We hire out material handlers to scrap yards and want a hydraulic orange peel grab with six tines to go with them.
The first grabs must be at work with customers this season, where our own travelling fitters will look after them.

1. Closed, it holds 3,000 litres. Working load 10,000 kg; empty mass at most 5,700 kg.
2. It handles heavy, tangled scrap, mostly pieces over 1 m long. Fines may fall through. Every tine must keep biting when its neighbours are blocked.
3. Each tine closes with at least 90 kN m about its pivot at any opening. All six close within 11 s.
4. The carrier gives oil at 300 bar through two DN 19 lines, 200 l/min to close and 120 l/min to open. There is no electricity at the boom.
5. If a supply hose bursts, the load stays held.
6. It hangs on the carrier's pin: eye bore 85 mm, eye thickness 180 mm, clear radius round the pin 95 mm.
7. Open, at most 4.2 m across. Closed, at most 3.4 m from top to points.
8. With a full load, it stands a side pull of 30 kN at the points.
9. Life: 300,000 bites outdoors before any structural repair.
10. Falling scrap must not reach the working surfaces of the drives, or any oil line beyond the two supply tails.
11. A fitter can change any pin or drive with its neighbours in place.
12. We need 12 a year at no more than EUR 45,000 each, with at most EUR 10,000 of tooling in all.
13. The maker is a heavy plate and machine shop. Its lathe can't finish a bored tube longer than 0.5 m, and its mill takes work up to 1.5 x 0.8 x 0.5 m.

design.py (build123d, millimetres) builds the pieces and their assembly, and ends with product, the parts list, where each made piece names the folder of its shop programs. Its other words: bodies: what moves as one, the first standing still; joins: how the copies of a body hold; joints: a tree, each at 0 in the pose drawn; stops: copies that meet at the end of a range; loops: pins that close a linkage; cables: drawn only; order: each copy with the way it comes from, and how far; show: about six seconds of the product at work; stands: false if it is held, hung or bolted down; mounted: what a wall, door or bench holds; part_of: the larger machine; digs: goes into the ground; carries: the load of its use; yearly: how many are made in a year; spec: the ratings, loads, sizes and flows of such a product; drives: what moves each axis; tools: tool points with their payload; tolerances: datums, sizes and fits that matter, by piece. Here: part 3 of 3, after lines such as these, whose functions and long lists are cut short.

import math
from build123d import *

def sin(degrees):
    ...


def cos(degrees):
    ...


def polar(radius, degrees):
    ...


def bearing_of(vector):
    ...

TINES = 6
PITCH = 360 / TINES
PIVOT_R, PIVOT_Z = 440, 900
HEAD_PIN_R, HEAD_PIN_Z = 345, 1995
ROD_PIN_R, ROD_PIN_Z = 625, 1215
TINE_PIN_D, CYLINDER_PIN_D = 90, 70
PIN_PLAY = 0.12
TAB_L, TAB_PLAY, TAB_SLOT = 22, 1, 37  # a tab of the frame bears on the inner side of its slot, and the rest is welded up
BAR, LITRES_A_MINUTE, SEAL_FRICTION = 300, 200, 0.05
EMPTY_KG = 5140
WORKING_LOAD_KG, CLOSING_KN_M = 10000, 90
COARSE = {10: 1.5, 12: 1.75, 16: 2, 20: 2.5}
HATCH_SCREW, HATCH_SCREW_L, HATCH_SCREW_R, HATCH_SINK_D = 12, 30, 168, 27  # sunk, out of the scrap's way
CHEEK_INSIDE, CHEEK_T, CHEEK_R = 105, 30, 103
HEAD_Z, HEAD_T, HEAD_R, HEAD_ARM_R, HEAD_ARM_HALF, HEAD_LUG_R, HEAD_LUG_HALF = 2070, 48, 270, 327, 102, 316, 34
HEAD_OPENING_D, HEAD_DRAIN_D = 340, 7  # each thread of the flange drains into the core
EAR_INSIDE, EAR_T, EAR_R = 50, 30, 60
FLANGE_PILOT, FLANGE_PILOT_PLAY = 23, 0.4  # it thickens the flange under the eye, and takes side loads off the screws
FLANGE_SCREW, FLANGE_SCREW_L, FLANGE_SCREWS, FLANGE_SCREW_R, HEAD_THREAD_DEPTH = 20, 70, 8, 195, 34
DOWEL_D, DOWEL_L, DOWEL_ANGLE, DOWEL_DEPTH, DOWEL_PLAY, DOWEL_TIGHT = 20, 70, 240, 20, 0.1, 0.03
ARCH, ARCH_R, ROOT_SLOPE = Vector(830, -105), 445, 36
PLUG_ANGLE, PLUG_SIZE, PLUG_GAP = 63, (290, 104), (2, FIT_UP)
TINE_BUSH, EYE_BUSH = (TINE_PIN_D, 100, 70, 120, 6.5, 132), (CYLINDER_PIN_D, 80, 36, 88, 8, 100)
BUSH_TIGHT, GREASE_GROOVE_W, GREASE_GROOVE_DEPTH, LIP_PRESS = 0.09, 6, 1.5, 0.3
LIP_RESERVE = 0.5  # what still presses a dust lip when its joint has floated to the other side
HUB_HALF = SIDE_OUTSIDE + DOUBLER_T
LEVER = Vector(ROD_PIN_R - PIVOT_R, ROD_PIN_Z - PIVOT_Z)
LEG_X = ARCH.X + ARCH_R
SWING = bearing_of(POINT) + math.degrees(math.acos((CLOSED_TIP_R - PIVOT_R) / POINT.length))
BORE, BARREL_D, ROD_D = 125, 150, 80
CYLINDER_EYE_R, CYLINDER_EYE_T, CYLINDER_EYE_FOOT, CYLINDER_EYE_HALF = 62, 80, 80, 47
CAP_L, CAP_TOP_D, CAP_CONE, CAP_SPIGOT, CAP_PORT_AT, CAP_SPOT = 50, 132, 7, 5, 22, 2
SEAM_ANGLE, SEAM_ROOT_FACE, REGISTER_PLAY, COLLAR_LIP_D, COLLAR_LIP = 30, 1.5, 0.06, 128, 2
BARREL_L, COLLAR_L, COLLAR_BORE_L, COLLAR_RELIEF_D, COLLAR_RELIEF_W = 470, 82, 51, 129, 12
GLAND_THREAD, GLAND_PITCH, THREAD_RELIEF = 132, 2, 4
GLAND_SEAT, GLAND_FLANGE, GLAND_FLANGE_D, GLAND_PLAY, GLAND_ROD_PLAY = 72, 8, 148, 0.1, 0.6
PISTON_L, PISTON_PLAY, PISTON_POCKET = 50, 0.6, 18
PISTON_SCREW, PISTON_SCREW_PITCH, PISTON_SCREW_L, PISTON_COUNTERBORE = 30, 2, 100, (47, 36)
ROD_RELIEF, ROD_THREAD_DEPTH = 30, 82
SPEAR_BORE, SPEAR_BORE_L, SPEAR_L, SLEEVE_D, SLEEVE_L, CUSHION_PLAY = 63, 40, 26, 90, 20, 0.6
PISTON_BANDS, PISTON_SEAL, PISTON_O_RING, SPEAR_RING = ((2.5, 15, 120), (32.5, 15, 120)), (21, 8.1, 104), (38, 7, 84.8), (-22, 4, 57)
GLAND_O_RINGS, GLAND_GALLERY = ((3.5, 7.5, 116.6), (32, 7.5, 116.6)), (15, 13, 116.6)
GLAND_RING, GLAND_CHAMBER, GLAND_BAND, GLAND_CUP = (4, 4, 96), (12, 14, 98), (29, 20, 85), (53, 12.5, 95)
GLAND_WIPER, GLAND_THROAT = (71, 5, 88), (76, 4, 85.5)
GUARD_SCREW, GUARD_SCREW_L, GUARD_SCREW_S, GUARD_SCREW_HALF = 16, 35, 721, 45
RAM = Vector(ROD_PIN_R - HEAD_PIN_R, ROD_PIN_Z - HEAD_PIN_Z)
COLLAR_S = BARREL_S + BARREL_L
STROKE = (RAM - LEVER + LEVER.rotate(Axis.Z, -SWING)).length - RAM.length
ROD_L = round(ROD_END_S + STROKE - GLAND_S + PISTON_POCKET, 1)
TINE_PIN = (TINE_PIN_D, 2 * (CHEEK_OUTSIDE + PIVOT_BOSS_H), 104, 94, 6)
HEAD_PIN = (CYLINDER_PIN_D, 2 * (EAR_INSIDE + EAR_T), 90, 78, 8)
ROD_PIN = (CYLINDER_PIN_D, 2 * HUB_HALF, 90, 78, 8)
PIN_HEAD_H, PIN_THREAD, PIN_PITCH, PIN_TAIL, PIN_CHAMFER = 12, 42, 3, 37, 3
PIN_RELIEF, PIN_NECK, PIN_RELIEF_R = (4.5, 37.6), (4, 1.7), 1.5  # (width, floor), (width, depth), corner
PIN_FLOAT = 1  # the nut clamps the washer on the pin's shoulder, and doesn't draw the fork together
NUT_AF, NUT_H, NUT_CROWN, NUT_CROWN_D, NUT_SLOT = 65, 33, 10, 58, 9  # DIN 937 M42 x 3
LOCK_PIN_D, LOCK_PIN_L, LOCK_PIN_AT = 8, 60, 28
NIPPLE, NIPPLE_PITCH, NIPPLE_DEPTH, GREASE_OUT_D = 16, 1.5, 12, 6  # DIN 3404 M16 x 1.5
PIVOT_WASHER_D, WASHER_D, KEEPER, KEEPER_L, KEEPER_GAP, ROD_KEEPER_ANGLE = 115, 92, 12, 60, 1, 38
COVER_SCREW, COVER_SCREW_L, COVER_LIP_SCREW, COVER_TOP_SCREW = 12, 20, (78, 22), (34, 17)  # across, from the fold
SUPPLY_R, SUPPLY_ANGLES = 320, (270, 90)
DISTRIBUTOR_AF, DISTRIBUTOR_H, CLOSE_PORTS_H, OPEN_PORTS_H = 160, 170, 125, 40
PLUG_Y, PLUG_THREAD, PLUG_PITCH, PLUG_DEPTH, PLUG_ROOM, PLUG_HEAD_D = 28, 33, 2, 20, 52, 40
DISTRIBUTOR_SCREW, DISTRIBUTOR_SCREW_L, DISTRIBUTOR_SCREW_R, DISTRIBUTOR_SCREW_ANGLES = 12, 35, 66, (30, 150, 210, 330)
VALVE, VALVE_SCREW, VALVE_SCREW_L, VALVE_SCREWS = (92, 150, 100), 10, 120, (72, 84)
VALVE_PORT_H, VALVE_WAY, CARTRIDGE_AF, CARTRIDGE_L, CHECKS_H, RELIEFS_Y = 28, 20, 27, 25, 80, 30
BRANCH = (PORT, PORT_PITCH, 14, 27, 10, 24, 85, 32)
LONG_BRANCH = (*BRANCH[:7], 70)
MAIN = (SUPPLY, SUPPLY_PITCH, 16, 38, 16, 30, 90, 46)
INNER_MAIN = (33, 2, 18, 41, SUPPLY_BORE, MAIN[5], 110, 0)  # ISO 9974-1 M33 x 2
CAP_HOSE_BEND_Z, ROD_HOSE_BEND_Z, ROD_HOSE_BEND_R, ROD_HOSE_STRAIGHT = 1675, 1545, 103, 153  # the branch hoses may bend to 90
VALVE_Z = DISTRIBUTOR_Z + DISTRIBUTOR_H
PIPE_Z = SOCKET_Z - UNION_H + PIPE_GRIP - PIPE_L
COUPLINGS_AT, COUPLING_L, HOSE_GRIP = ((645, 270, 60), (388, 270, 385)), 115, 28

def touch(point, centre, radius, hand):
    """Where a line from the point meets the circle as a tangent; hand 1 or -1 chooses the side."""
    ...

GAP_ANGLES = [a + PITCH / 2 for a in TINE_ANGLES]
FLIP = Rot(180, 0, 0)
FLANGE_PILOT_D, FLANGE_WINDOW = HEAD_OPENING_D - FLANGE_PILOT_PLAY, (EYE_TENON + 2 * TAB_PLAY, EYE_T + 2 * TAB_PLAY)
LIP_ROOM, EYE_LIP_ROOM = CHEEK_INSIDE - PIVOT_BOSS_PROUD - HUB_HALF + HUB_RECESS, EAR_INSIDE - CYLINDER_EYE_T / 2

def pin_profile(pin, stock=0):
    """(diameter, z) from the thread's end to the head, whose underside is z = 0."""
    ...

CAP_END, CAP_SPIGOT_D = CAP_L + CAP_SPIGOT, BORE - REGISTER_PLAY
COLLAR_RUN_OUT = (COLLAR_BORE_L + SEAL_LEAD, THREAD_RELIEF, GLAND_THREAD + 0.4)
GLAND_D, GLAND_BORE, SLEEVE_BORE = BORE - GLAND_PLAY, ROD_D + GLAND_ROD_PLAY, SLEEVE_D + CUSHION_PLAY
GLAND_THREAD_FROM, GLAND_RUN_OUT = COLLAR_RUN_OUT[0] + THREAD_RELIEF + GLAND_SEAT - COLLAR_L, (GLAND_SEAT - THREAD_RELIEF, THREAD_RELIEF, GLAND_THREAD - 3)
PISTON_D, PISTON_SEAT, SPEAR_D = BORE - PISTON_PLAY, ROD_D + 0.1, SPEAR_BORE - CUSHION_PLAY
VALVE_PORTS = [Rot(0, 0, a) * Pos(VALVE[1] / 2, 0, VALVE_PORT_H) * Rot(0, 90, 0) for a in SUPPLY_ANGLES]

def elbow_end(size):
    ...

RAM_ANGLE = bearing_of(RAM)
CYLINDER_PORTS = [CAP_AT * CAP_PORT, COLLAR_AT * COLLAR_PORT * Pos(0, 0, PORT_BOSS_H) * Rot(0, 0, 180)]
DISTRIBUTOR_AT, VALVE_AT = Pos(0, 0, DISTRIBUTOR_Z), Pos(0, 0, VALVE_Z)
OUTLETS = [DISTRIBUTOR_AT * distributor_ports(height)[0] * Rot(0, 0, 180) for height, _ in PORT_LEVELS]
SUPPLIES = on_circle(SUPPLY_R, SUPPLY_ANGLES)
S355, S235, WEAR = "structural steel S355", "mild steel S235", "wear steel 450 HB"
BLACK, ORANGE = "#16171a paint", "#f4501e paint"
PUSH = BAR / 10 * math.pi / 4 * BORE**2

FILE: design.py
RAM_SWAY = bearing_of(touch(LEVER - RAM, (0, 0), LEVER.length, -1) - LEVER + RAM) - RAM_ANGLE
RAM_SPEED = LITRES_A_MINUTE * 1e6 / 60 / (TINES * math.pi / 4 * BORE**2)
ABOVE_ALL, BELOW_ALL = Vector(0, 0, 1), Vector(0, 0, -1)


def xyz(vector):
    return [round(v, 4) for v in vector]


def made(name, material=S355, finish=BLACK, **more):
    return {name: {"folder": name.lower().replace(" ", "_"), "material": material, "finish": finish, **more}}


def thread(male, d, pitch, start, end):
    return {"male": male, "d": d, "pitch": pitch, "from": list(start), "to": list(end)}


def fitting(name, size, grams, finish="zinc steel"):
    return {"bought": name, "material": "steel", "finish": finish, "grams": grams, "threads": [thread(True, size[0], size[1], (0, 0, 0), (0, 0, -size[2]))]}


def seal(name, material, finish="black rubber"):
    return {"bought": name, "material": material, "finish": finish}


def dust_seal(bush, room):
    """Free, it is wider than its room and the joint's end float together, so that its lip never leaves the fork."""
    end_float = room - bush[4]
    return seal(f"V-ring dust seal {bush[3]}x{bush[5]}x{room:g} as fitted, {room + end_float + LIP_RESERVE:g} wide when free", "rubber NBR")


def pin_threads(pin):
    return [thread(True, PIN_THREAD, PIN_PITCH, (0, 0, -pin[1] - PIN_FLOAT - PIN_RELIEF[0]), (0, 0, pin_profile(pin)[0][1]))]


PAINTED = ["Bottom plate", "Hatch", "Core plate", "Bulkhead", "Cheek", "Pivot boss", "Deck", "Shelf", "Bridge", "Closed stop", "Open stop", "Ear", "Head plate",
           "Eye flange", "Lifting eye", "Keeper bar", "Cover bar", "Cover bracket", "Root side", "Right leg side", "Left leg side", "Doubler", "Back strip", "Back plug",
           "Right shoulder", "Left shoulder", "Shoulder cap", "Nose plate", "Root diaphragm", "Crown diaphragm", "Knee diaphragm", "Pocket floor", "Heel plate", "Hub",
           "Rod boss", "Pivot washer", "Washer", "Cylinder eye", "Cylinder cap", "Cylinder barrel", "Port boss", "Crosshead", "Socket", "Pipe"]
BRANCH_ELBOW = "hose fitting DN12, adjustable elbow, stud M22x1.5, 400 bar"
pieces = {
    **{name: entry for each in PAINTED for name, entry in made(each).items()},
    **made("Shell", WEAR), **made("Guard", S235), **made("Guard end", S235), **made("Guard pad", S235), **made("Cover", S235, ORANGE),
    # The tips are G42CrMo4+QT (EN 10293): quenched and tempered right through to a tough 28 HRC before their points are hardened; the shop lists one hardening only
    **made("Tip", "alloy steel 42CrMo4"),
    **made("Bush", "phosphor bronze", "bronze"), **made("Eye bush", "phosphor bronze", "bronze"),
    # The pins' bar is bought quenched and tempered (EN 10083-3: yield 650 to D100, 550 above); the shop lists only the plain grade
    **made("Tine pin", "alloy steel 42CrMo4", threads=pin_threads(TINE_PIN)),
    **made("Head pin", "alloy steel 42CrMo4", threads=pin_threads(HEAD_PIN)),
    **made("Rod pin", "alloy steel 42CrMo4", threads=pin_threads(ROD_PIN)),
    **made("Piston", "steel C45", "steel"), **made("Piston rod", S355, "chrome"), **made("Distributor", S355, "zinc steel"),
    **made("Collar", threads=[thread(False, GLAND_THREAD, GLAND_PITCH, (0, 0, sum(COLLAR_RUN_OUT[:2])), (0, 0, COLLAR_L))]),
    **made("Gland", "steel C45", "zinc steel", threads=[thread(True, GLAND_THREAD, GLAND_PITCH, (0, 0, GLAND_THREAD_FROM), (0, 0, GLAND_RUN_OUT[0]))]),
    # Cap screws are of grade 12.9, the others 10.9.
    "Hatch screw, thread lock": {"bought": f"ISO10642 M{HATCH_SCREW}x{HATCH_SCREW_L}", "finish": BLACK},
    "Guard bolt, thread lock": {"bought": f"ISO4017 M{GUARD_SCREW}x{GUARD_SCREW_L}", "finish": BLACK},
    "Cover screw, thread lock": {"bought": f"flanged button head screw ISO 7380-2 M{COVER_SCREW}x{COVER_SCREW_L}", "material": "steel", "finish": "zinc steel", "grams": 30,
                                 "threads": [thread(True, COVER_SCREW, COARSE[COVER_SCREW], (0, 0, 0), (0, 0, -COVER_SCREW_L))]},
    "Flange screw, thread lock": {"bought": f"ISO4762 M{FLANGE_SCREW}x{FLANGE_SCREW_L}", "finish": BLACK},
    "Flange washer": {"bought": f"ISO7089 M{FLANGE_SCREW}", "finish": BLACK},  # 300 HV
    "Piston screw, thread lock": {"bought": f"socket head cap screw ISO 12474 M{PISTON_SCREW}x{PISTON_SCREW_PITCH}x{PISTON_SCREW_L}, class 12.9", "material": "steel", "finish": "blackened steel",
                                  "grams": 860, "threads": [thread(True, PISTON_SCREW, PISTON_SCREW_PITCH, (0, 0, -ROD_RELIEF), (0, 0, -PISTON_SCREW_L))]},
    "Distributor screw, thread lock": {"bought": f"ISO4762 M{DISTRIBUTOR_SCREW}x{DISTRIBUTOR_SCREW_L}"},
    "Valve screw, thread lock": {"bought": f"ISO4762 M{VALVE_SCREW}x{VALVE_SCREW_L}"},
    "Dowel": {"bought": f"ISO2338 {DOWEL_D}x{DOWEL_L}", "finish": BLACK},
    "Castle nut": {"bought": "castle nut DIN 937 M42x3", "material": "steel", "finish": BLACK, "grams": 470, "threads": [thread(False, PIN_THREAD, PIN_PITCH, (0, 0, 0), (0, 0, NUT_H))]},
    "Lock pin": {"bought": "spring pin ISO 8752 8x60", "material": "spring steel", "finish": BLACK, "grams": 14},
    "Grease nipple": {"bought": "grease nipple DIN 3404 M16x1.5", "material": "brass", "finish": "brass", "grams": 28, "threads": [thread(True, NIPPLE, NIPPLE_PITCH, (0, 0, 0), (0, 0, -7))]},
    "Dust lip": dust_seal(TINE_BUSH, LIP_ROOM),
    "Eye dust lip": dust_seal(EYE_BUSH, EYE_LIP_ROOM),
    "Gland cushion ring": {"bought": "split cushion ring for shaft 90, 96x4", "material": "cast iron", "finish": "blackened steel", "grams": 24},
    "Piston cushion ring": {"bought": "split cushion ring for bore 63, 57x4", "material": "cast iron", "finish": "blackened steel", "grams": 15},
    "Rod seal": seal("rod seal, U-cup for ISO 5597 housing 80x95x12.5, 400 bar", "TPU", "blue rubber"),
    "Wiper": seal("rod wiper for ISO 6195-A housing 80x88x5", "TPU", "blue rubber"),
    "Piston seal": seal("double-acting piston seal for ISO 7425-1 housing 125x104x8.1, 400 bar", "TPU", "blue rubber"),
    "Rod guide band": seal("guide band 20x2.5 for rod 80", "phenolic laminate", "brown plastic"),
    "Piston guide band": seal("guide band 15x2.5 for bore 125", "phenolic laminate", "brown plastic"),
    "Backing ring": {**seal("split backing ring 116.6x125x1.5", "PTFE", "white plastic"), "flexible": True},
    "Piston backing ring": {**seal("split backing ring 80x84.8x1.5", "PTFE", "white plastic"), "flexible": True},
    "Gland O-ring": seal("ORING 116x5", "rubber NBR"),  # 90 Shore A
    "Piston O-ring": seal("ORING 79x3", "rubber NBR"),  # 90 Shore A
    # Each stud seals on its port's flat face: the straight ones by a captive ring, the elbows by an O-ring in a retaining ring.
    "Cylinder fitting": fitting("hose fitting DN12, straight, stud M22x1.5, 400 bar", BRANCH, 300),
    "Cylinder elbow": fitting(BRANCH_ELBOW, BRANCH, 410),
    "Outlet elbow": fitting(BRANCH_ELBOW, BRANCH, 410),
    "Long outlet elbow": fitting("hose fitting DN12, long adjustable elbow, stud M22x1.5, 400 bar", LONG_BRANCH, 560),
    "Valve fitting": fitting("hose fitting DN19, straight, stud M33x2, 400 bar", INNER_MAIN, 750),
    "Supply elbow": fitting("hose fitting DN19, adjustable elbow, stud M27x2, 400 bar", MAIN, 800, BLACK),
    "Pipe stud": fitting("cutting ring stud coupling 25S, M27x2, 400 bar", MAIN, 380, BLACK),
    "Gallery plug": fitting("screw plug M33x2 with bonded seal", (PLUG_THREAD, PLUG_PITCH, 16), 140),
    "Pipe union": {"bought": "cutting ring union 25S with hose end DN19, 400 bar", "material": "steel", "finish": "zinc steel", "grams": 850},
    # Spiral wire inside NBR and a weatherproof cover; they bend to a radius of 120 but can't be pinched shut
    "Front hose": {**seal("compact hydraulic hose DN19 ISO 18752, 350 bar, 2.6 m", "rubber NBR"), "tube": MAIN[5], "grams": 4000},
    "Rear hose": {**seal("compact hydraulic hose DN19 ISO 18752, 350 bar, 2.0 m", "rubber NBR"), "tube": MAIN[5], "grams": 3000},
    "Hose coupling": {"bought": "screw coupling DN19 on its hose end, 400 bar", "material": "steel", "finish": "zinc steel", "grams": 750},
    "Holding valve": {"bought": "flanged double pilot-operated check valve with two vented cross-port reliefs, 200 l/min, 350 bar", "material": "steel", "finish": "zinc steel", "grams": 10300,
                      "threads": [thread(False, *INNER_MAIN[:2], xyz(at.position), xyz((at * Pos(0, 0, -INNER_MAIN[2] - 1)).position)) for at in VALVE_PORTS]},
}

SUPPLY_HOSES = ["Front hose-1", "Rear hose-1"]
# copies of a piece at each tine, where there is more than one
EACH = {"Cheek": 2, "Pivot boss": 2, "Closed stop": 2, "Ear": 2, "Keeper bar": 4, "Cover screw, thread lock": 4, "Root side": 2, "Doubler": 2, "Shoulder cap": 2, "Nose plate": 2, "Rod boss": 2,
        "Bush": 2, "Dust lip": 2, "Washer": 2, "Castle nut": 3, "Lock pin": 3, "Grease nipple": 3, "Cylinder eye": 2, "Eye bush": 4, "Eye dust lip": 4,
        "Gland O-ring": 2, "Backing ring": 2, "Piston guide band": 2, "Piston backing ring": 2, "Guard pad": 2, "Guard bolt, thread lock": 4}


def one(name, k, which=0):
    return f"{name}-{k % TINES * EACH.get(name, 1) + which + 1}"


def at_tine(k, *names):
    return [one(name, k, which) for name in names for which in range(EACH.get(name, 1))]


def numbered(name, count):
    return [f"{name}-{n + 1}" for n in range(count)]


def of_tine(k, r, t=0, z=0):
    """A point or a direction, from outward, leftward and upward at tine k."""
    return Vector(r, t, z).rotate(Axis.Z, k * PITCH)


def slant(k, degrees):
    return of_tine(k, cos(degrees), 0, sin(degrees))


def in_gap(k):
    return polar(1, GAP_ANGLES[k % TINES])


def put(copies, way=None, travel=0, **more):
    step = {"put": [copies] if isinstance(copies, str) else copies, **more}
    return {**step, "from": xyz(way), "travel": travel} if travel else step


def thread_in(copy, *moves, **more):
    return put(copy, path=[xyz(move) for move in moves], **more)


def group(name, *steps):
    return {"group": name, "steps": list(steps)}


def tine_bodies(k):
    lower_joint = [one("Rod pin", k), one("Washer", k, 1), *at_tine(k, "Keeper bar")[2:], *[one(name, k, 2) for name in ("Castle nut", "Lock pin", "Grease nipple")]]
    eye = [[one("Cylinder eye", k, end), *[one(name, k, 2 * end + n) for name in ("Eye bush", "Eye dust lip") for n in (0, 1)]] for end in (0, 1)]
    return {
        f"tine {k + 1}": at_tine(k, "Shell", "Root side", "Right leg side", "Left leg side", "Doubler", "Back strip", "Back plug", "Right shoulder", "Left shoulder", "Shoulder cap", "Nose plate", "Tip",
                                 "Root diaphragm", "Crown diaphragm", "Knee diaphragm", "Pocket floor", "Heel plate", "Hub", "Rod boss", "Bush", "Dust lip") + lower_joint,
        f"barrel {k + 1}": at_tine(k, "Cylinder barrel", "Cylinder cap", "Port boss", "Collar", "Gland", "Rod guide band", "Rod seal", "Wiper", "Gland O-ring", "Backing ring", "Gland cushion ring",
                                   "Cylinder fitting", "Cylinder elbow") + eye[0],
        f"rod {k + 1}": at_tine(k, "Piston rod", "Piston", "Piston seal", "Piston guide band", "Piston O-ring", "Piston backing ring", "Piston cushion ring", "Piston screw, thread lock",
                                "Crosshead", "Guard", "Guard end", "Guard pad", "Guard bolt, thread lock") + eye[1],
    }

def tine_joins(k):
    # MAG welds: fillets with a leg of 0.7 x the thinner plate, on both sides where the torch reaches. Butts in plate, the stops, hubs, bosses, eyes
    # and tips are bevelled by hand and welded through; the crosshead has a fillet of 10. Beads and those bevels are not drawn
    def c(name, which=0):
        return one(name, k, which)

    core, next_core, deck = c("Core plate"), one("Core plate", k + 1), c("Deck")
    welds = [(core, "Bottom plate-1"), (core, next_core), (core, "Head plate-1"), (core, "Bulkhead-1"), (deck, core), (deck, next_core), (deck, one("Deck", k + 1)),
             (c("Cover bar"), deck), (c("Cover bracket"), core), (c("Cover bracket"), next_core),
             (c("Shelf"), c("Cheek", 1)), (c("Shelf"), one("Cheek", k + 1)), (c("Keeper bar"), c("Pivot boss", 1)), (c("Keeper bar", 1), c("Ear", 1)),
             (c("Keeper bar", 2), c("Doubler", 1)), (c("Keeper bar", 3), c("Doubler", 1)), (c("Back plug"), c("Back strip")), (c("Tip"), c("Shell")), (c("Tip"), c("Back strip")),
             (c("Cylinder barrel"), c("Cylinder cap")), (c("Cylinder barrel"), c("Collar")), (c("Collar"), c("Port boss")), (c("Cylinder eye"), c("Cylinder cap")),
             (c("Piston rod"), c("Cylinder eye", 1)), (c("Cylinder eye", 1), c("Crosshead")), (c("Guard end"), c("Guard"))]
    others = [(c("Lock pin", n), c(pin), "press") for n, pin in enumerate(("Tine pin", "Head pin", "Rod pin"))]
    others += [(part, c("Gland"), "snap") for part in at_tine(k, "Rod guide band", "Rod seal", "Wiper", "Gland O-ring", "Gland cushion ring")]
    others += [(part, c("Piston"), "snap") for part in at_tine(k, "Piston guide band", "Piston seal", "Piston O-ring", "Piston cushion ring")]
    others += [join for n in range(4) for join in ((c("Eye bush", n), c("Cylinder eye", n // 2), "press"), (c("Eye dust lip", n), c("Eye bush", n), "press"))]
    for n, hand in enumerate(("Right", "Left")):
        cheek, root, leg, shoulder = c("Cheek", n), c("Root side", n), c(f"{hand} leg side"), c(f"{hand} shoulder")
        welds += [(cheek, other) for other in (core, "Bottom plate-1", one("Deck", k + n - 1), c("Pivot boss", n), c("Bridge"), c("Open stop"), c("Closed stop", n))]
        welds += [(c("Closed stop", n), "Bottom plate-1"), (c("Ear", n), core), (c("Ear", n), "Head plate-1"), (c("Guard pad", n), c("Guard"))]
        welds += [(root, other) for other in (c("Shell"), c("Back strip"), leg, c("Hub"), c("Doubler", n), c("Root diaphragm"), c("Pocket floor"), c("Heel plate"), c("Rod boss", n), shoulder)]
        welds += [(leg, other) for other in (c("Shell"), c("Back strip"), c("Crown diaphragm"), c("Knee diaphragm"), shoulder, c("Nose plate", n), c("Tip"))]
        welds += [(c("Shell"), other) for other in (shoulder, c("Doubler", n), c("Shoulder cap", n), c("Nose plate", n))]
        welds += [(c("Doubler", n), c("Hub")), (c("Doubler", n), c("Rod boss", n)), (c("Shoulder cap", n), shoulder)]
        others += [(c("Bush", n), c("Hub"), "press"), (c("Dust lip", n), c("Bush", n), "press")]
    return [[a, b, "weld"] for a, b in welds] + [list(join) for join in others]


def set_segment(k):
    """A sixth of the frame fits the mill, where its two pin axes are bored parallel; then its tab drops into the bottom plate."""
    outward, left, steps = of_tine(k, 1), of_tine(k, 0, 1), [put(one("Core plate", k))]
    for n, side in enumerate((-left, left)):
        keeper = [put(one("Keeper bar", k), left, 40)] * n
        steps += [group(f"cheek {k + 1}.{n + 1}", put(one("Cheek", k, n)), put(one("Pivot boss", k, n), side, 50), *keeper), put(f"@cheek {k + 1}.{n + 1}", outward, 400)]
    steps += [put(one("Open stop", k), outward, 250), put(one("Bridge", k), slant(k, 30), 200), put(at_tine(k, "Ear"), outward, 200), put(one("Keeper bar", k, 1), left, 80)]
    return [group(f"segment {k + 1}", *steps), thread_in(f"@segment {k + 1}", ABOVE_ALL * (TAB_L + 8), outward * 600)]


def frame_steps():
    steps = [put("Bottom plate-1"), *[step for k in (0, 2, 4) for step in set_segment(k)], put("Bulkhead-1", ABOVE_ALL, 950), *[step for k in (1, 3, 5) for step in set_segment(k)]]
    steps += [put(at_tine(k, "Closed stop"), slant(k, 10), 250) for k in range(TINES)]
    steps += [put(one(name, k), in_gap(k), 400) for name in ("Shelf", "Deck", "Cover bar", "Cover bracket") for k in range(TINES)]
    return steps + [put("Head plate-1", ABOVE_ALL, 100), put(numbered("Socket", 2), ABOVE_ALL, 120)]


def tine_group(k):
    """Its root is welded first: that fits the mill, where hub and rod bosses are bored parallel."""
    right, left, off = of_tine(k, 0, -1), of_tine(k, 0, 1), slant(k, 60)
    root = [put(one("Root side", k)), put(one("Hub", k), left, 300), put(one("Root side", k, 1), left, 100),
            put(one("Root diaphragm", k), slant(k, ROOT_SLOPE + 90), 300), put(one("Pocket floor", k), slant(k, ROOT_SLOPE + 90), 300), put(one("Heel plate", k), slant(k, 180), 150)]
    root += [put(one(name, k, n), side, 200) for name in ("Doubler", "Rod boss") for n, side in enumerate((right, left))]
    steps = [group(f"root {k + 1}", *root, put(at_tine(k, "Keeper bar")[2:], left, 120)), put(one("Shell", k)), put(f"@root {k + 1}", off, 400),
             put(one("Right leg side", k), slant(k, 30), 400), put(one("Left leg side", k), slant(k, 30), 400), put(one("Crown diaphragm", k), ABOVE_ALL, 300), put(one("Knee diaphragm", k), slant(k, 0), 250),
             put(one("Back strip", k), off, 500), put(one("Back plug", k), slant(k, PLUG_ANGLE), 100), put(one("Tip", k), BELOW_ALL, 100)]
    for n, (hand, side) in enumerate((("Right", right), ("Left", left))):
        steps += [put(copy, side, 200) for copy in (one(f"{hand} shoulder", k), one("Shoulder cap", k, n), one("Nose plate", k, n))]
    steps += [put(one(name, k, n), side, 200) for name in ("Bush", "Dust lip") for n, side in enumerate((right, left))]
    return group(f"tine {k + 1}", *steps)


def cylinder_group(k):
    up, down, inward, right, left = -slant(k, RAM_ANGLE), slant(k, RAM_ANGLE), slant(k, RAM_ANGLE - 90), of_tine(k, 0, -1), of_tine(k, 0, 1)
    n = k + 1
    steps = [group(f"barrel {n}", put(one("Collar", k)), put(one("Port boss", k), inward, 60), put(one("Cylinder barrel", k), up, 60), put(one("Cylinder cap", k), up, 60), put(one("Cylinder eye", k), up, 60)),
             group(f"gland {n}", put(one("Gland", k)), put(one("Rod guide band", k), up, 60), put(one("Gland cushion ring", k), up, 20), put(one("Rod seal", k), down, 60), put(one("Wiper", k), down, 40),
                   put(one("Backing ring", k, 1), in_place="opened"), put(one("Gland O-ring", k, 1), up, 50), put(one("Backing ring", k), in_place="opened"), put(one("Gland O-ring", k), up, 20)),
             group(f"piston {n}", put(one("Piston", k)), put(at_tine(k, "Piston backing ring"), in_place="opened"), put(one("Piston O-ring", k), down, 40), put(one("Piston seal", k), up, 70),
                   put(one("Piston guide band", k), up, 60), put(one("Piston guide band", k, 1), down, 50), put(one("Piston cushion ring", k), up, 20)),
             put(one("Piston rod", k)), put(one("Cylinder eye", k, 1), down, 60), put(one("Crosshead", k), up, 600), put(f"@gland {n}", up, 560), put(f"@piston {n}", up, 60),
             put(one("Piston screw, thread lock", k), up, 150), put(f"@barrel {n}", up, 600)]
    steps += [put(at_tine(k, name)[hand::2], side, 100) for name in ("Eye bush", "Eye dust lip") for hand, side in enumerate((right, left))]
    return group(f"cylinder {n}", *steps, put(at_tine(k, "Cylinder fitting", "Cylinder elbow"), inward, 60))


def hang_tine(k):
    """Each pin comes and goes with its neighbours in place: its thin end leaves it room to dodge the next tine."""
    return [tine_group(k), put(f"@tine {k + 1}", of_tine(k, 1), 500),
            thread_in(one("Tine pin", k), of_tine(k, 0, TINE_PIN[1] + 2 * PIN_FLOAT), of_tine(k, 22), of_tine(k, 0, TINE_PIN[4] + PIN_TAIL + 2), in_gap(k) * 1800)]


def hang_cylinder(k):
    swing_in = {"at": xyz(of_tine(k, ROD_PIN_R + 150, 0, ROD_PIN_Z)), "axis": xyz(of_tine(k, 0, 1)), "angle": 10}
    return [cylinder_group(k), put(f"@cylinder {k + 1}", ABOVE_ALL, 1100, turn=swing_in),
            *[thread_in(one(name, k), of_tine(k, 0, pin[1] + pin[4] + PIN_TAIL + KEEPER + 2), way) for name, pin, way in (("Rod pin", ROD_PIN, ABOVE_ALL * 1200), ("Head pin", HEAD_PIN, in_gap(k) * 1600))]]


def lock_pins(k):
    right, left, steps = of_tine(k, 0, -1), of_tine(k, 0, 1), []
    for n, washer in enumerate((one("Pivot washer", k), *at_tine(k, "Washer"))):
        steps += [thread_in(copy, right * (PIN_TAIL + 10), in_gap(k - 1) * 1700) for copy in (washer, one("Castle nut", k, n))]
        steps.append(thread_in(one("Lock pin", k, n), slant(k, ROD_KEEPER_ANGLE * (n == 2)) * (LOCK_PIN_L + 2), in_gap(k - 1) * 1700))
    return steps + [thread_in(at_tine(k, "Grease nipple"), left * 16, in_gap(k) * 1700)]


def hydraulic_steps():
    block = [put("Distributor-1"), put("Gallery plug-1", BELOW_ALL, 40), put("Holding valve-1", ABOVE_ALL, 40), put(numbered("Valve screw, thread lock", 4), ABOVE_ALL, 120)]
    block += [put(one(name, k), of_tine(k, 1), 100) for name in ("Outlet elbow", "Long outlet elbow") for k in range(TINES)]
    steps = [group("distributor", *block), put("@distributor", ABOVE_ALL, 950), put(numbered("Distributor screw, thread lock", 4), BELOW_ALL, 600)]
    for n, a in enumerate(SUPPLY_ANGLES):
        steps.append(put(f"Valve fitting-{n + 1}", polar(1, a), 400))
        steps += [thread_in(f"{name}-{n + 1}", BELOW_ALL * 22, polar(300, a)) for name in ("Pipe stud", "Pipe", "Pipe union")]
    return steps


def closing_steps():
    steps = [put("Dowel-1", ABOVE_ALL, 90), group("eye", put("Eye flange-1"), put("Lifting eye-1", ABOVE_ALL, 60)), put("@eye", ABOVE_ALL, 120),
             *[put(numbered(name, FLANGE_SCREWS), ABOVE_ALL, 320) for name in ("Flange washer", "Flange screw, thread lock")],
             put("Hatch-1", BELOW_ALL, 100), put(numbered("Hatch screw, thread lock", TINES), BELOW_ALL, 100)]
    for k in range(TINES):
        bolts = at_tine(k, "Guard bolt, thread lock")
        steps += [group(f"guard {k + 1}", put(one("Guard", k)), put(one("Guard end", k), -slant(k, RAM_ANGLE), 30), put(one("Guard pad", k), of_tine(k, 0, -1), 30), put(one("Guard pad", k, 1), of_tine(k, 0, 1), 30)),
                  thread_in(f"@guard {k + 1}", slant(k, RAM_ANGLE + 95) * 200, ABOVE_ALL * 1200),
                  thread_in(bolts[:2], of_tine(k, 0, -40), in_gap(k - 1) * 1700), thread_in(bolts[2:], of_tine(k, 0, 40), in_gap(k) * 1700)]
    for k in range(TINES):
        bolts = at_tine(k, "Cover screw, thread lock")
        steps += [put(one("Cover", k), in_gap(k), 1700), put(bolts[2:], in_gap(k), 1700), thread_in(bolts[:2], ABOVE_ALL * (COVER_SCREW_L + 1), in_gap(k) * 1700)]
    # Each supply hose comes with its two ends crimped on, and is screwed to its elbow and laid over the head
    return steps + [put(numbered("Supply elbow", 2), ABOVE_ALL, 60), put(SUPPLY_HOSES, in_place="threaded"), put(numbered("Hose coupling", 2), BELOW_ALL, 40)]


def mouth(body, place, offset, way=1):
    """Where a hose leaves a fitting (way 1) or enters it (way -1)."""
    end = place * offset
    return [body, xyz(end.position), xyz(end.z_axis.direction * way)]


def via(point, way):
    return ["frame", xyz(Vector(point)), xyz(Vector(way).normalized())]


def hose(size, *through):
    return {"d": size[5], "finish": "black rubber", "through": list(through)}


def branch_hoses(k):
    """Both rise inside the core. The rod side's hose, 650 long, loops out of the window and down the barrel; at full swing its shortest way is 600."""
    turn, barrel = Rot(0, 0, k * PITCH), f"barrel {k + 1}"
    cap_r, rod_r = (DISTRIBUTOR_AF / 2 + size[7] for size in (BRANCH, LONG_BRANCH))
    return [hose(BRANCH, mouth("frame", turn * OUTLETS[0], elbow_end(BRANCH)), via(of_tine(k, cap_r, 0, CAP_HOSE_BEND_Z), ABOVE_ALL),
                 mouth(barrel, turn * CYLINDER_PORTS[0], Pos(0, 0, BRANCH[6]), -1)),
            hose(BRANCH, mouth("frame", turn * OUTLETS[1], elbow_end(LONG_BRANCH)), via(of_tine(k, rod_r, 0, ROD_HOSE_BEND_Z), ABOVE_ALL),
                 via(of_tine(k, rod_r + ROD_HOSE_BEND_R, 0, ROD_HOSE_BEND_Z + ROD_HOSE_BEND_R), of_tine(k, 1)),
                 *[mouth(barrel, turn * CYLINDER_PORTS[1], elbow_end(BRANCH) * Pos(0, 0, straight), -1) for straight in (ROD_HOSE_STRAIGHT, 0)])]


def valve_hoses():
    """Straight down behind the cover, and through the hand hole on a radius of 135."""
    end, bend = Pos(0, 0, INNER_MAIN[6]), SUPPLY_R - VALVE[1] / 2 - INNER_MAIN[6]
    return [hose(INNER_MAIN, mouth("frame", at * Pos(0, 0, PIPE_Z) * FLIP, end), via(at.position + ABOVE_ALL * (VALVE_Z + VALVE_PORT_H + bend), BELOW_ALL),
                 mouth("frame", VALVE_AT * port, end, -1)) for at, port in zip(SUPPLIES, VALVE_PORTS)]


def oil_ways(line):
    """From the coupling to the pipe's union, and from the valve's inlet to an outlet; line 0 closes and line 1 opens."""
    ways = [(Pos(COUPLINGS_AT[line]) * Pos(0, 0, 3), SUPPLIES[line] * Pos(0, 0, PIPE_Z - INNER_MAIN[6] + 3), MAIN[4] - 2),
            (VALVE_AT * VALVE_PORTS[line] * Pos(0, 0, INNER_MAIN[6] - 3), OUTLETS[line] * elbow_end((BRANCH, LONG_BRANCH)[line]) * Pos(0, 0, -3), BRANCH[4] - 2)]
    return [{"of": "hydraulic oil", "bar": BAR, "in": xyz(start.position), "out": xyz(end.position), "bore": bore} for start, end, bore in ways]


def fit(d, z, size, ra=1.6):
    """A round face about the piece's Z axis."""
    return {"at": [0, round(d / 2, 4), round(z, 4)], "size": size, "ra": ra}


def floors(size, *seats):
    return [fit(floor, start + width / 2, size) for start, width, floor in seats]


def bush_fits(bush):
    return [fit(bush[1] + BUSH_TIGHT, -bush[2] / 4, "js7"), fit(bush[0] + BUSH_TIGHT, -bush[2] / 4, "H8", 0.8)]


FITS = {
    **{name: [fit(pin[0] - PIN_PLAY, -pin[1] / 2, "h7", 0.4)] for name, pin in (("Tine pin", TINE_PIN), ("Head pin", HEAD_PIN), ("Rod pin", ROD_PIN))},
    "Pivot boss": [fit(TINE_PIN_D, -CHEEK_T / 2, "H8")],
    "Ear": [fit(CYLINDER_PIN_D, EAR_T / 2, "H8")],
    "Rod boss": [fit(CYLINDER_PIN_D, (HUB_HALF - EAR_INSIDE) / 2, "H8")],
    "Hub": [fit(TINE_BUSH[1], HUB_HALF, "H7")],
    "Bush": bush_fits(TINE_BUSH),
    "Cylinder eye": [fit(EYE_BUSH[1], CYLINDER_EYE_T / 2, "H7")],
    "Eye bush": bush_fits(EYE_BUSH),
    "Cylinder cap": [fit(CAP_SPIGOT_D, CAP_L + CAP_SPIGOT / 2, "h8"), fit(SPEAR_BORE, CAP_L, "H8", 0.8)],
    "Cylinder barrel": [fit(BORE, BARREL_L / 2, "H8", 0.4), fit(COLLAR_LIP_D, BARREL_L - COLLAR_LIP / 2, "H8")],
    "Collar": [fit(BORE, COLLAR_L - GLAND_SEAT, "H8", 0.4), fit(COLLAR_LIP_D - REGISTER_PLAY, -COLLAR_LIP / 2, "h8")],
    "Gland": [fit(GLAND_D, GLAND_THREAD_FROM - 6, "h8"), fit(GLAND_BORE, GLAND_CUP[0] - 2, "H9"), fit(SLEEVE_BORE, GLAND_CHAMBER[0] - 2, "H9"),
              *floors("h9", *GLAND_O_RINGS), *floors("H8", GLAND_BAND), *floors("H9", GLAND_RING, GLAND_CUP, GLAND_WIPER)],
    "Piston": [fit(PISTON_SEAT, PISTON_L, "H8"), fit(PISTON_D, PISTON_SEAL[0] - 2, "h9"), fit(SLEEVE_D, PISTON_L + SLEEVE_L / 2, "h8", 0.8), fit(SPEAR_D, -SPEAR_L / 4, "h9"),
               *floors("h8", *PISTON_BANDS), *floors("h9", PISTON_SEAL, SPEAR_RING), *floors("H9", PISTON_O_RING)],
    "Piston rod": [fit(ROD_D, ROD_L / 2, "h8", 0.2)],
    "Head plate": [fit(HEAD_OPENING_D, HEAD_T / 2, "H10", 3.2)],
    "Eye flange": [fit(FLANGE_PILOT_D, -FLANGE_PILOT / 2, "h10", 3.2)],
}
BITE = {f"ram {k + 1}": round(STROKE, 2) for k in range(TINES)}
product = {
    "name": "Hydraulic orange peel grab, six tines, 3000 litres",
    "yearly": 12,
    "pieces": pieces,
    "bodies": {"frame": ["Bottom plate-1"], **{name: copies for k in range(TINES) for name, copies in tine_bodies(k).items()}},
    "joins": [*[join for k in range(TINES) for join in tine_joins(k)], ["Lifting eye-1", "Eye flange-1", "weld"], ["Dowel-1", "Head plate-1", "press"],
              *[join for n in (1, 2) for join in ([f"Socket-{n}", "Head plate-1", "weld"], [f"Pipe-{n}", f"Pipe stud-{n}", "crimp"], [f"Pipe-{n}", f"Pipe union-{n}", "crimp"])],
              *[[line, f"{end}-{n + 1}", "crimp"] for n, line in enumerate(SUPPLY_HOSES) for end in ("Supply elbow", "Hose coupling")]],
    "joints": [joint for k in range(TINES) for joint in (
        {"name": f"tine {k + 1}", "type": "hinge", "on": "frame", "moves": f"tine {k + 1}", "at": xyz(of_tine(k, PIVOT_R, 0, PIVOT_Z)), "axis": xyz(of_tine(k, 0, 1)), "range": [0, round(SWING, 2)]},
        {"name": f"swing {k + 1}", "type": "hinge", "on": "frame", "moves": f"barrel {k + 1}", "at": xyz(of_tine(k, HEAD_PIN_R, 0, HEAD_PIN_Z)), "axis": xyz(of_tine(k, 0, -1)), "range": [0, math.ceil(10 * RAM_SWAY) / 10]},
        {"name": f"ram {k + 1}", "type": "slide", "on": f"barrel {k + 1}", "moves": f"rod {k + 1}", "at": xyz(of_tine(k, HEAD_PIN_R, 0, HEAD_PIN_Z) + slant(k, RAM_ANGLE) * COLLAR_S),
         "axis": xyz(slant(k, RAM_ANGLE)), "range": [0, round(STROKE, 2)]})],
    "loops": [{"between": [f"rod {k + 1}", f"tine {k + 1}"], "at": xyz(of_tine(k, ROD_PIN_R, 0, ROD_PIN_Z)), "axis": xyz(of_tine(k, 0, 1))} for k in range(TINES)],
    "stops": [stop for k in range(TINES) for stop in (
        {"joint": f"ram {k + 1}", "at": 0, "between": [one("Heel plate", k), one("Open stop", k)]},
        {"joint": f"ram {k + 1}", "at": round(STROKE, 2), "between": [one("Piston", k), one("Gland", k)]})],
    # A ram pushes with 368 kN (350 after its seals) and pulls with 217, on a lever of 281 to 365; the tines close in 9 s.
    # There is no brake as such: the holding valve locks the oil at both ends of the rams
    "drives": [{"joint": f"ram {k + 1}", "by": [one("Cylinder barrel", k), one("Piston", k)], "rated": round(PUSH * (1 - SEAL_FRICTION), -3), "peak": round(PUSH, -3),
                "speed": round(RAM_SPEED), "brake": True} for k in range(TINES)],
    "tools": [{"on": one("Tip", k), "at": xyz(of_tine(k, PIVOT_R + LEG_X + 30, 0, 20)), "payload_kg": round(WORKING_LOAD_KG / TINES)} for k in range(TINES)],
    # Supply: 300 bar from the carrier's pump and directional valve; its stop button centres that valve. No electrics.
    # The carrier gives 200 l/min to close and 120 to open, so that the cap ends return about 200.
    # Each side has a check and a relief that opens at 330 bar whatever the other line holds, so a blocked return can't raise the rod sides further.
    # Close: front coupling, hose, elbow, socket, pipe, holding valve, middle gallery, six upper hoses, cap ports.
    # Open: rear coupling, hose, elbow, socket, pipe, holding valve, off-centre gallery, six lower hoses, port bosses, glands.
    # The inner hoses are ISO 18752, 350 bar, each in a plastic spiral guard where it passes a plate; the guards are not drawn
    "cables": [*[line for k in range(TINES) for line in branch_hoses(k)], *valve_hoses()],
    "order": [*frame_steps(), *hydraulic_steps(), *[step for steps in (hang_tine, hang_cylinder, lock_pins) for k in range(TINES) for step in steps(k)], *closing_steps()],
    "show": [{"move": BITE, "seconds": 5}, {"move": BITE, "seconds": 1}],
    # At work it hangs on the carrier's pin and swings there; parked, it stands on its six tips
    "stands": False,
    "mounted": ["Lifting eye-1"],
    "part_of": "material handler",
    "digs": [one(name, k) for k in range(TINES) for name in ("Tip", "Shell")],
    "carries": [{"on": numbered("Shell", TINES), "newtons": round(WORKING_LOAD_KG * 9.81)}],
    "tolerances": {**{name: {"general": "ISO 2768-mK", "features": features} for name, features in FITS.items()}, "together": [["Head plate", "Eye flange"]]},
    "spec": {
        "grams": EMPTY_KG * 1000,
        "use": "outdoor",
        "loads": [{"in": copy, "bar": BAR} for copy in ("Cylinder barrel-1", "Distributor-1", "Pipe-1")],
        "work": [{"drive": "ram 1", "by": "fluid", "out": "tine 1", "travel": round(SWING), "newtons": CLOSING_KN_M * 1e6, "rated": round(PUSH * (1 - SEAL_FRICTION))}],
        "flows": [flow for line in (0, 1) for flow in oil_ways(line)],
    },
}
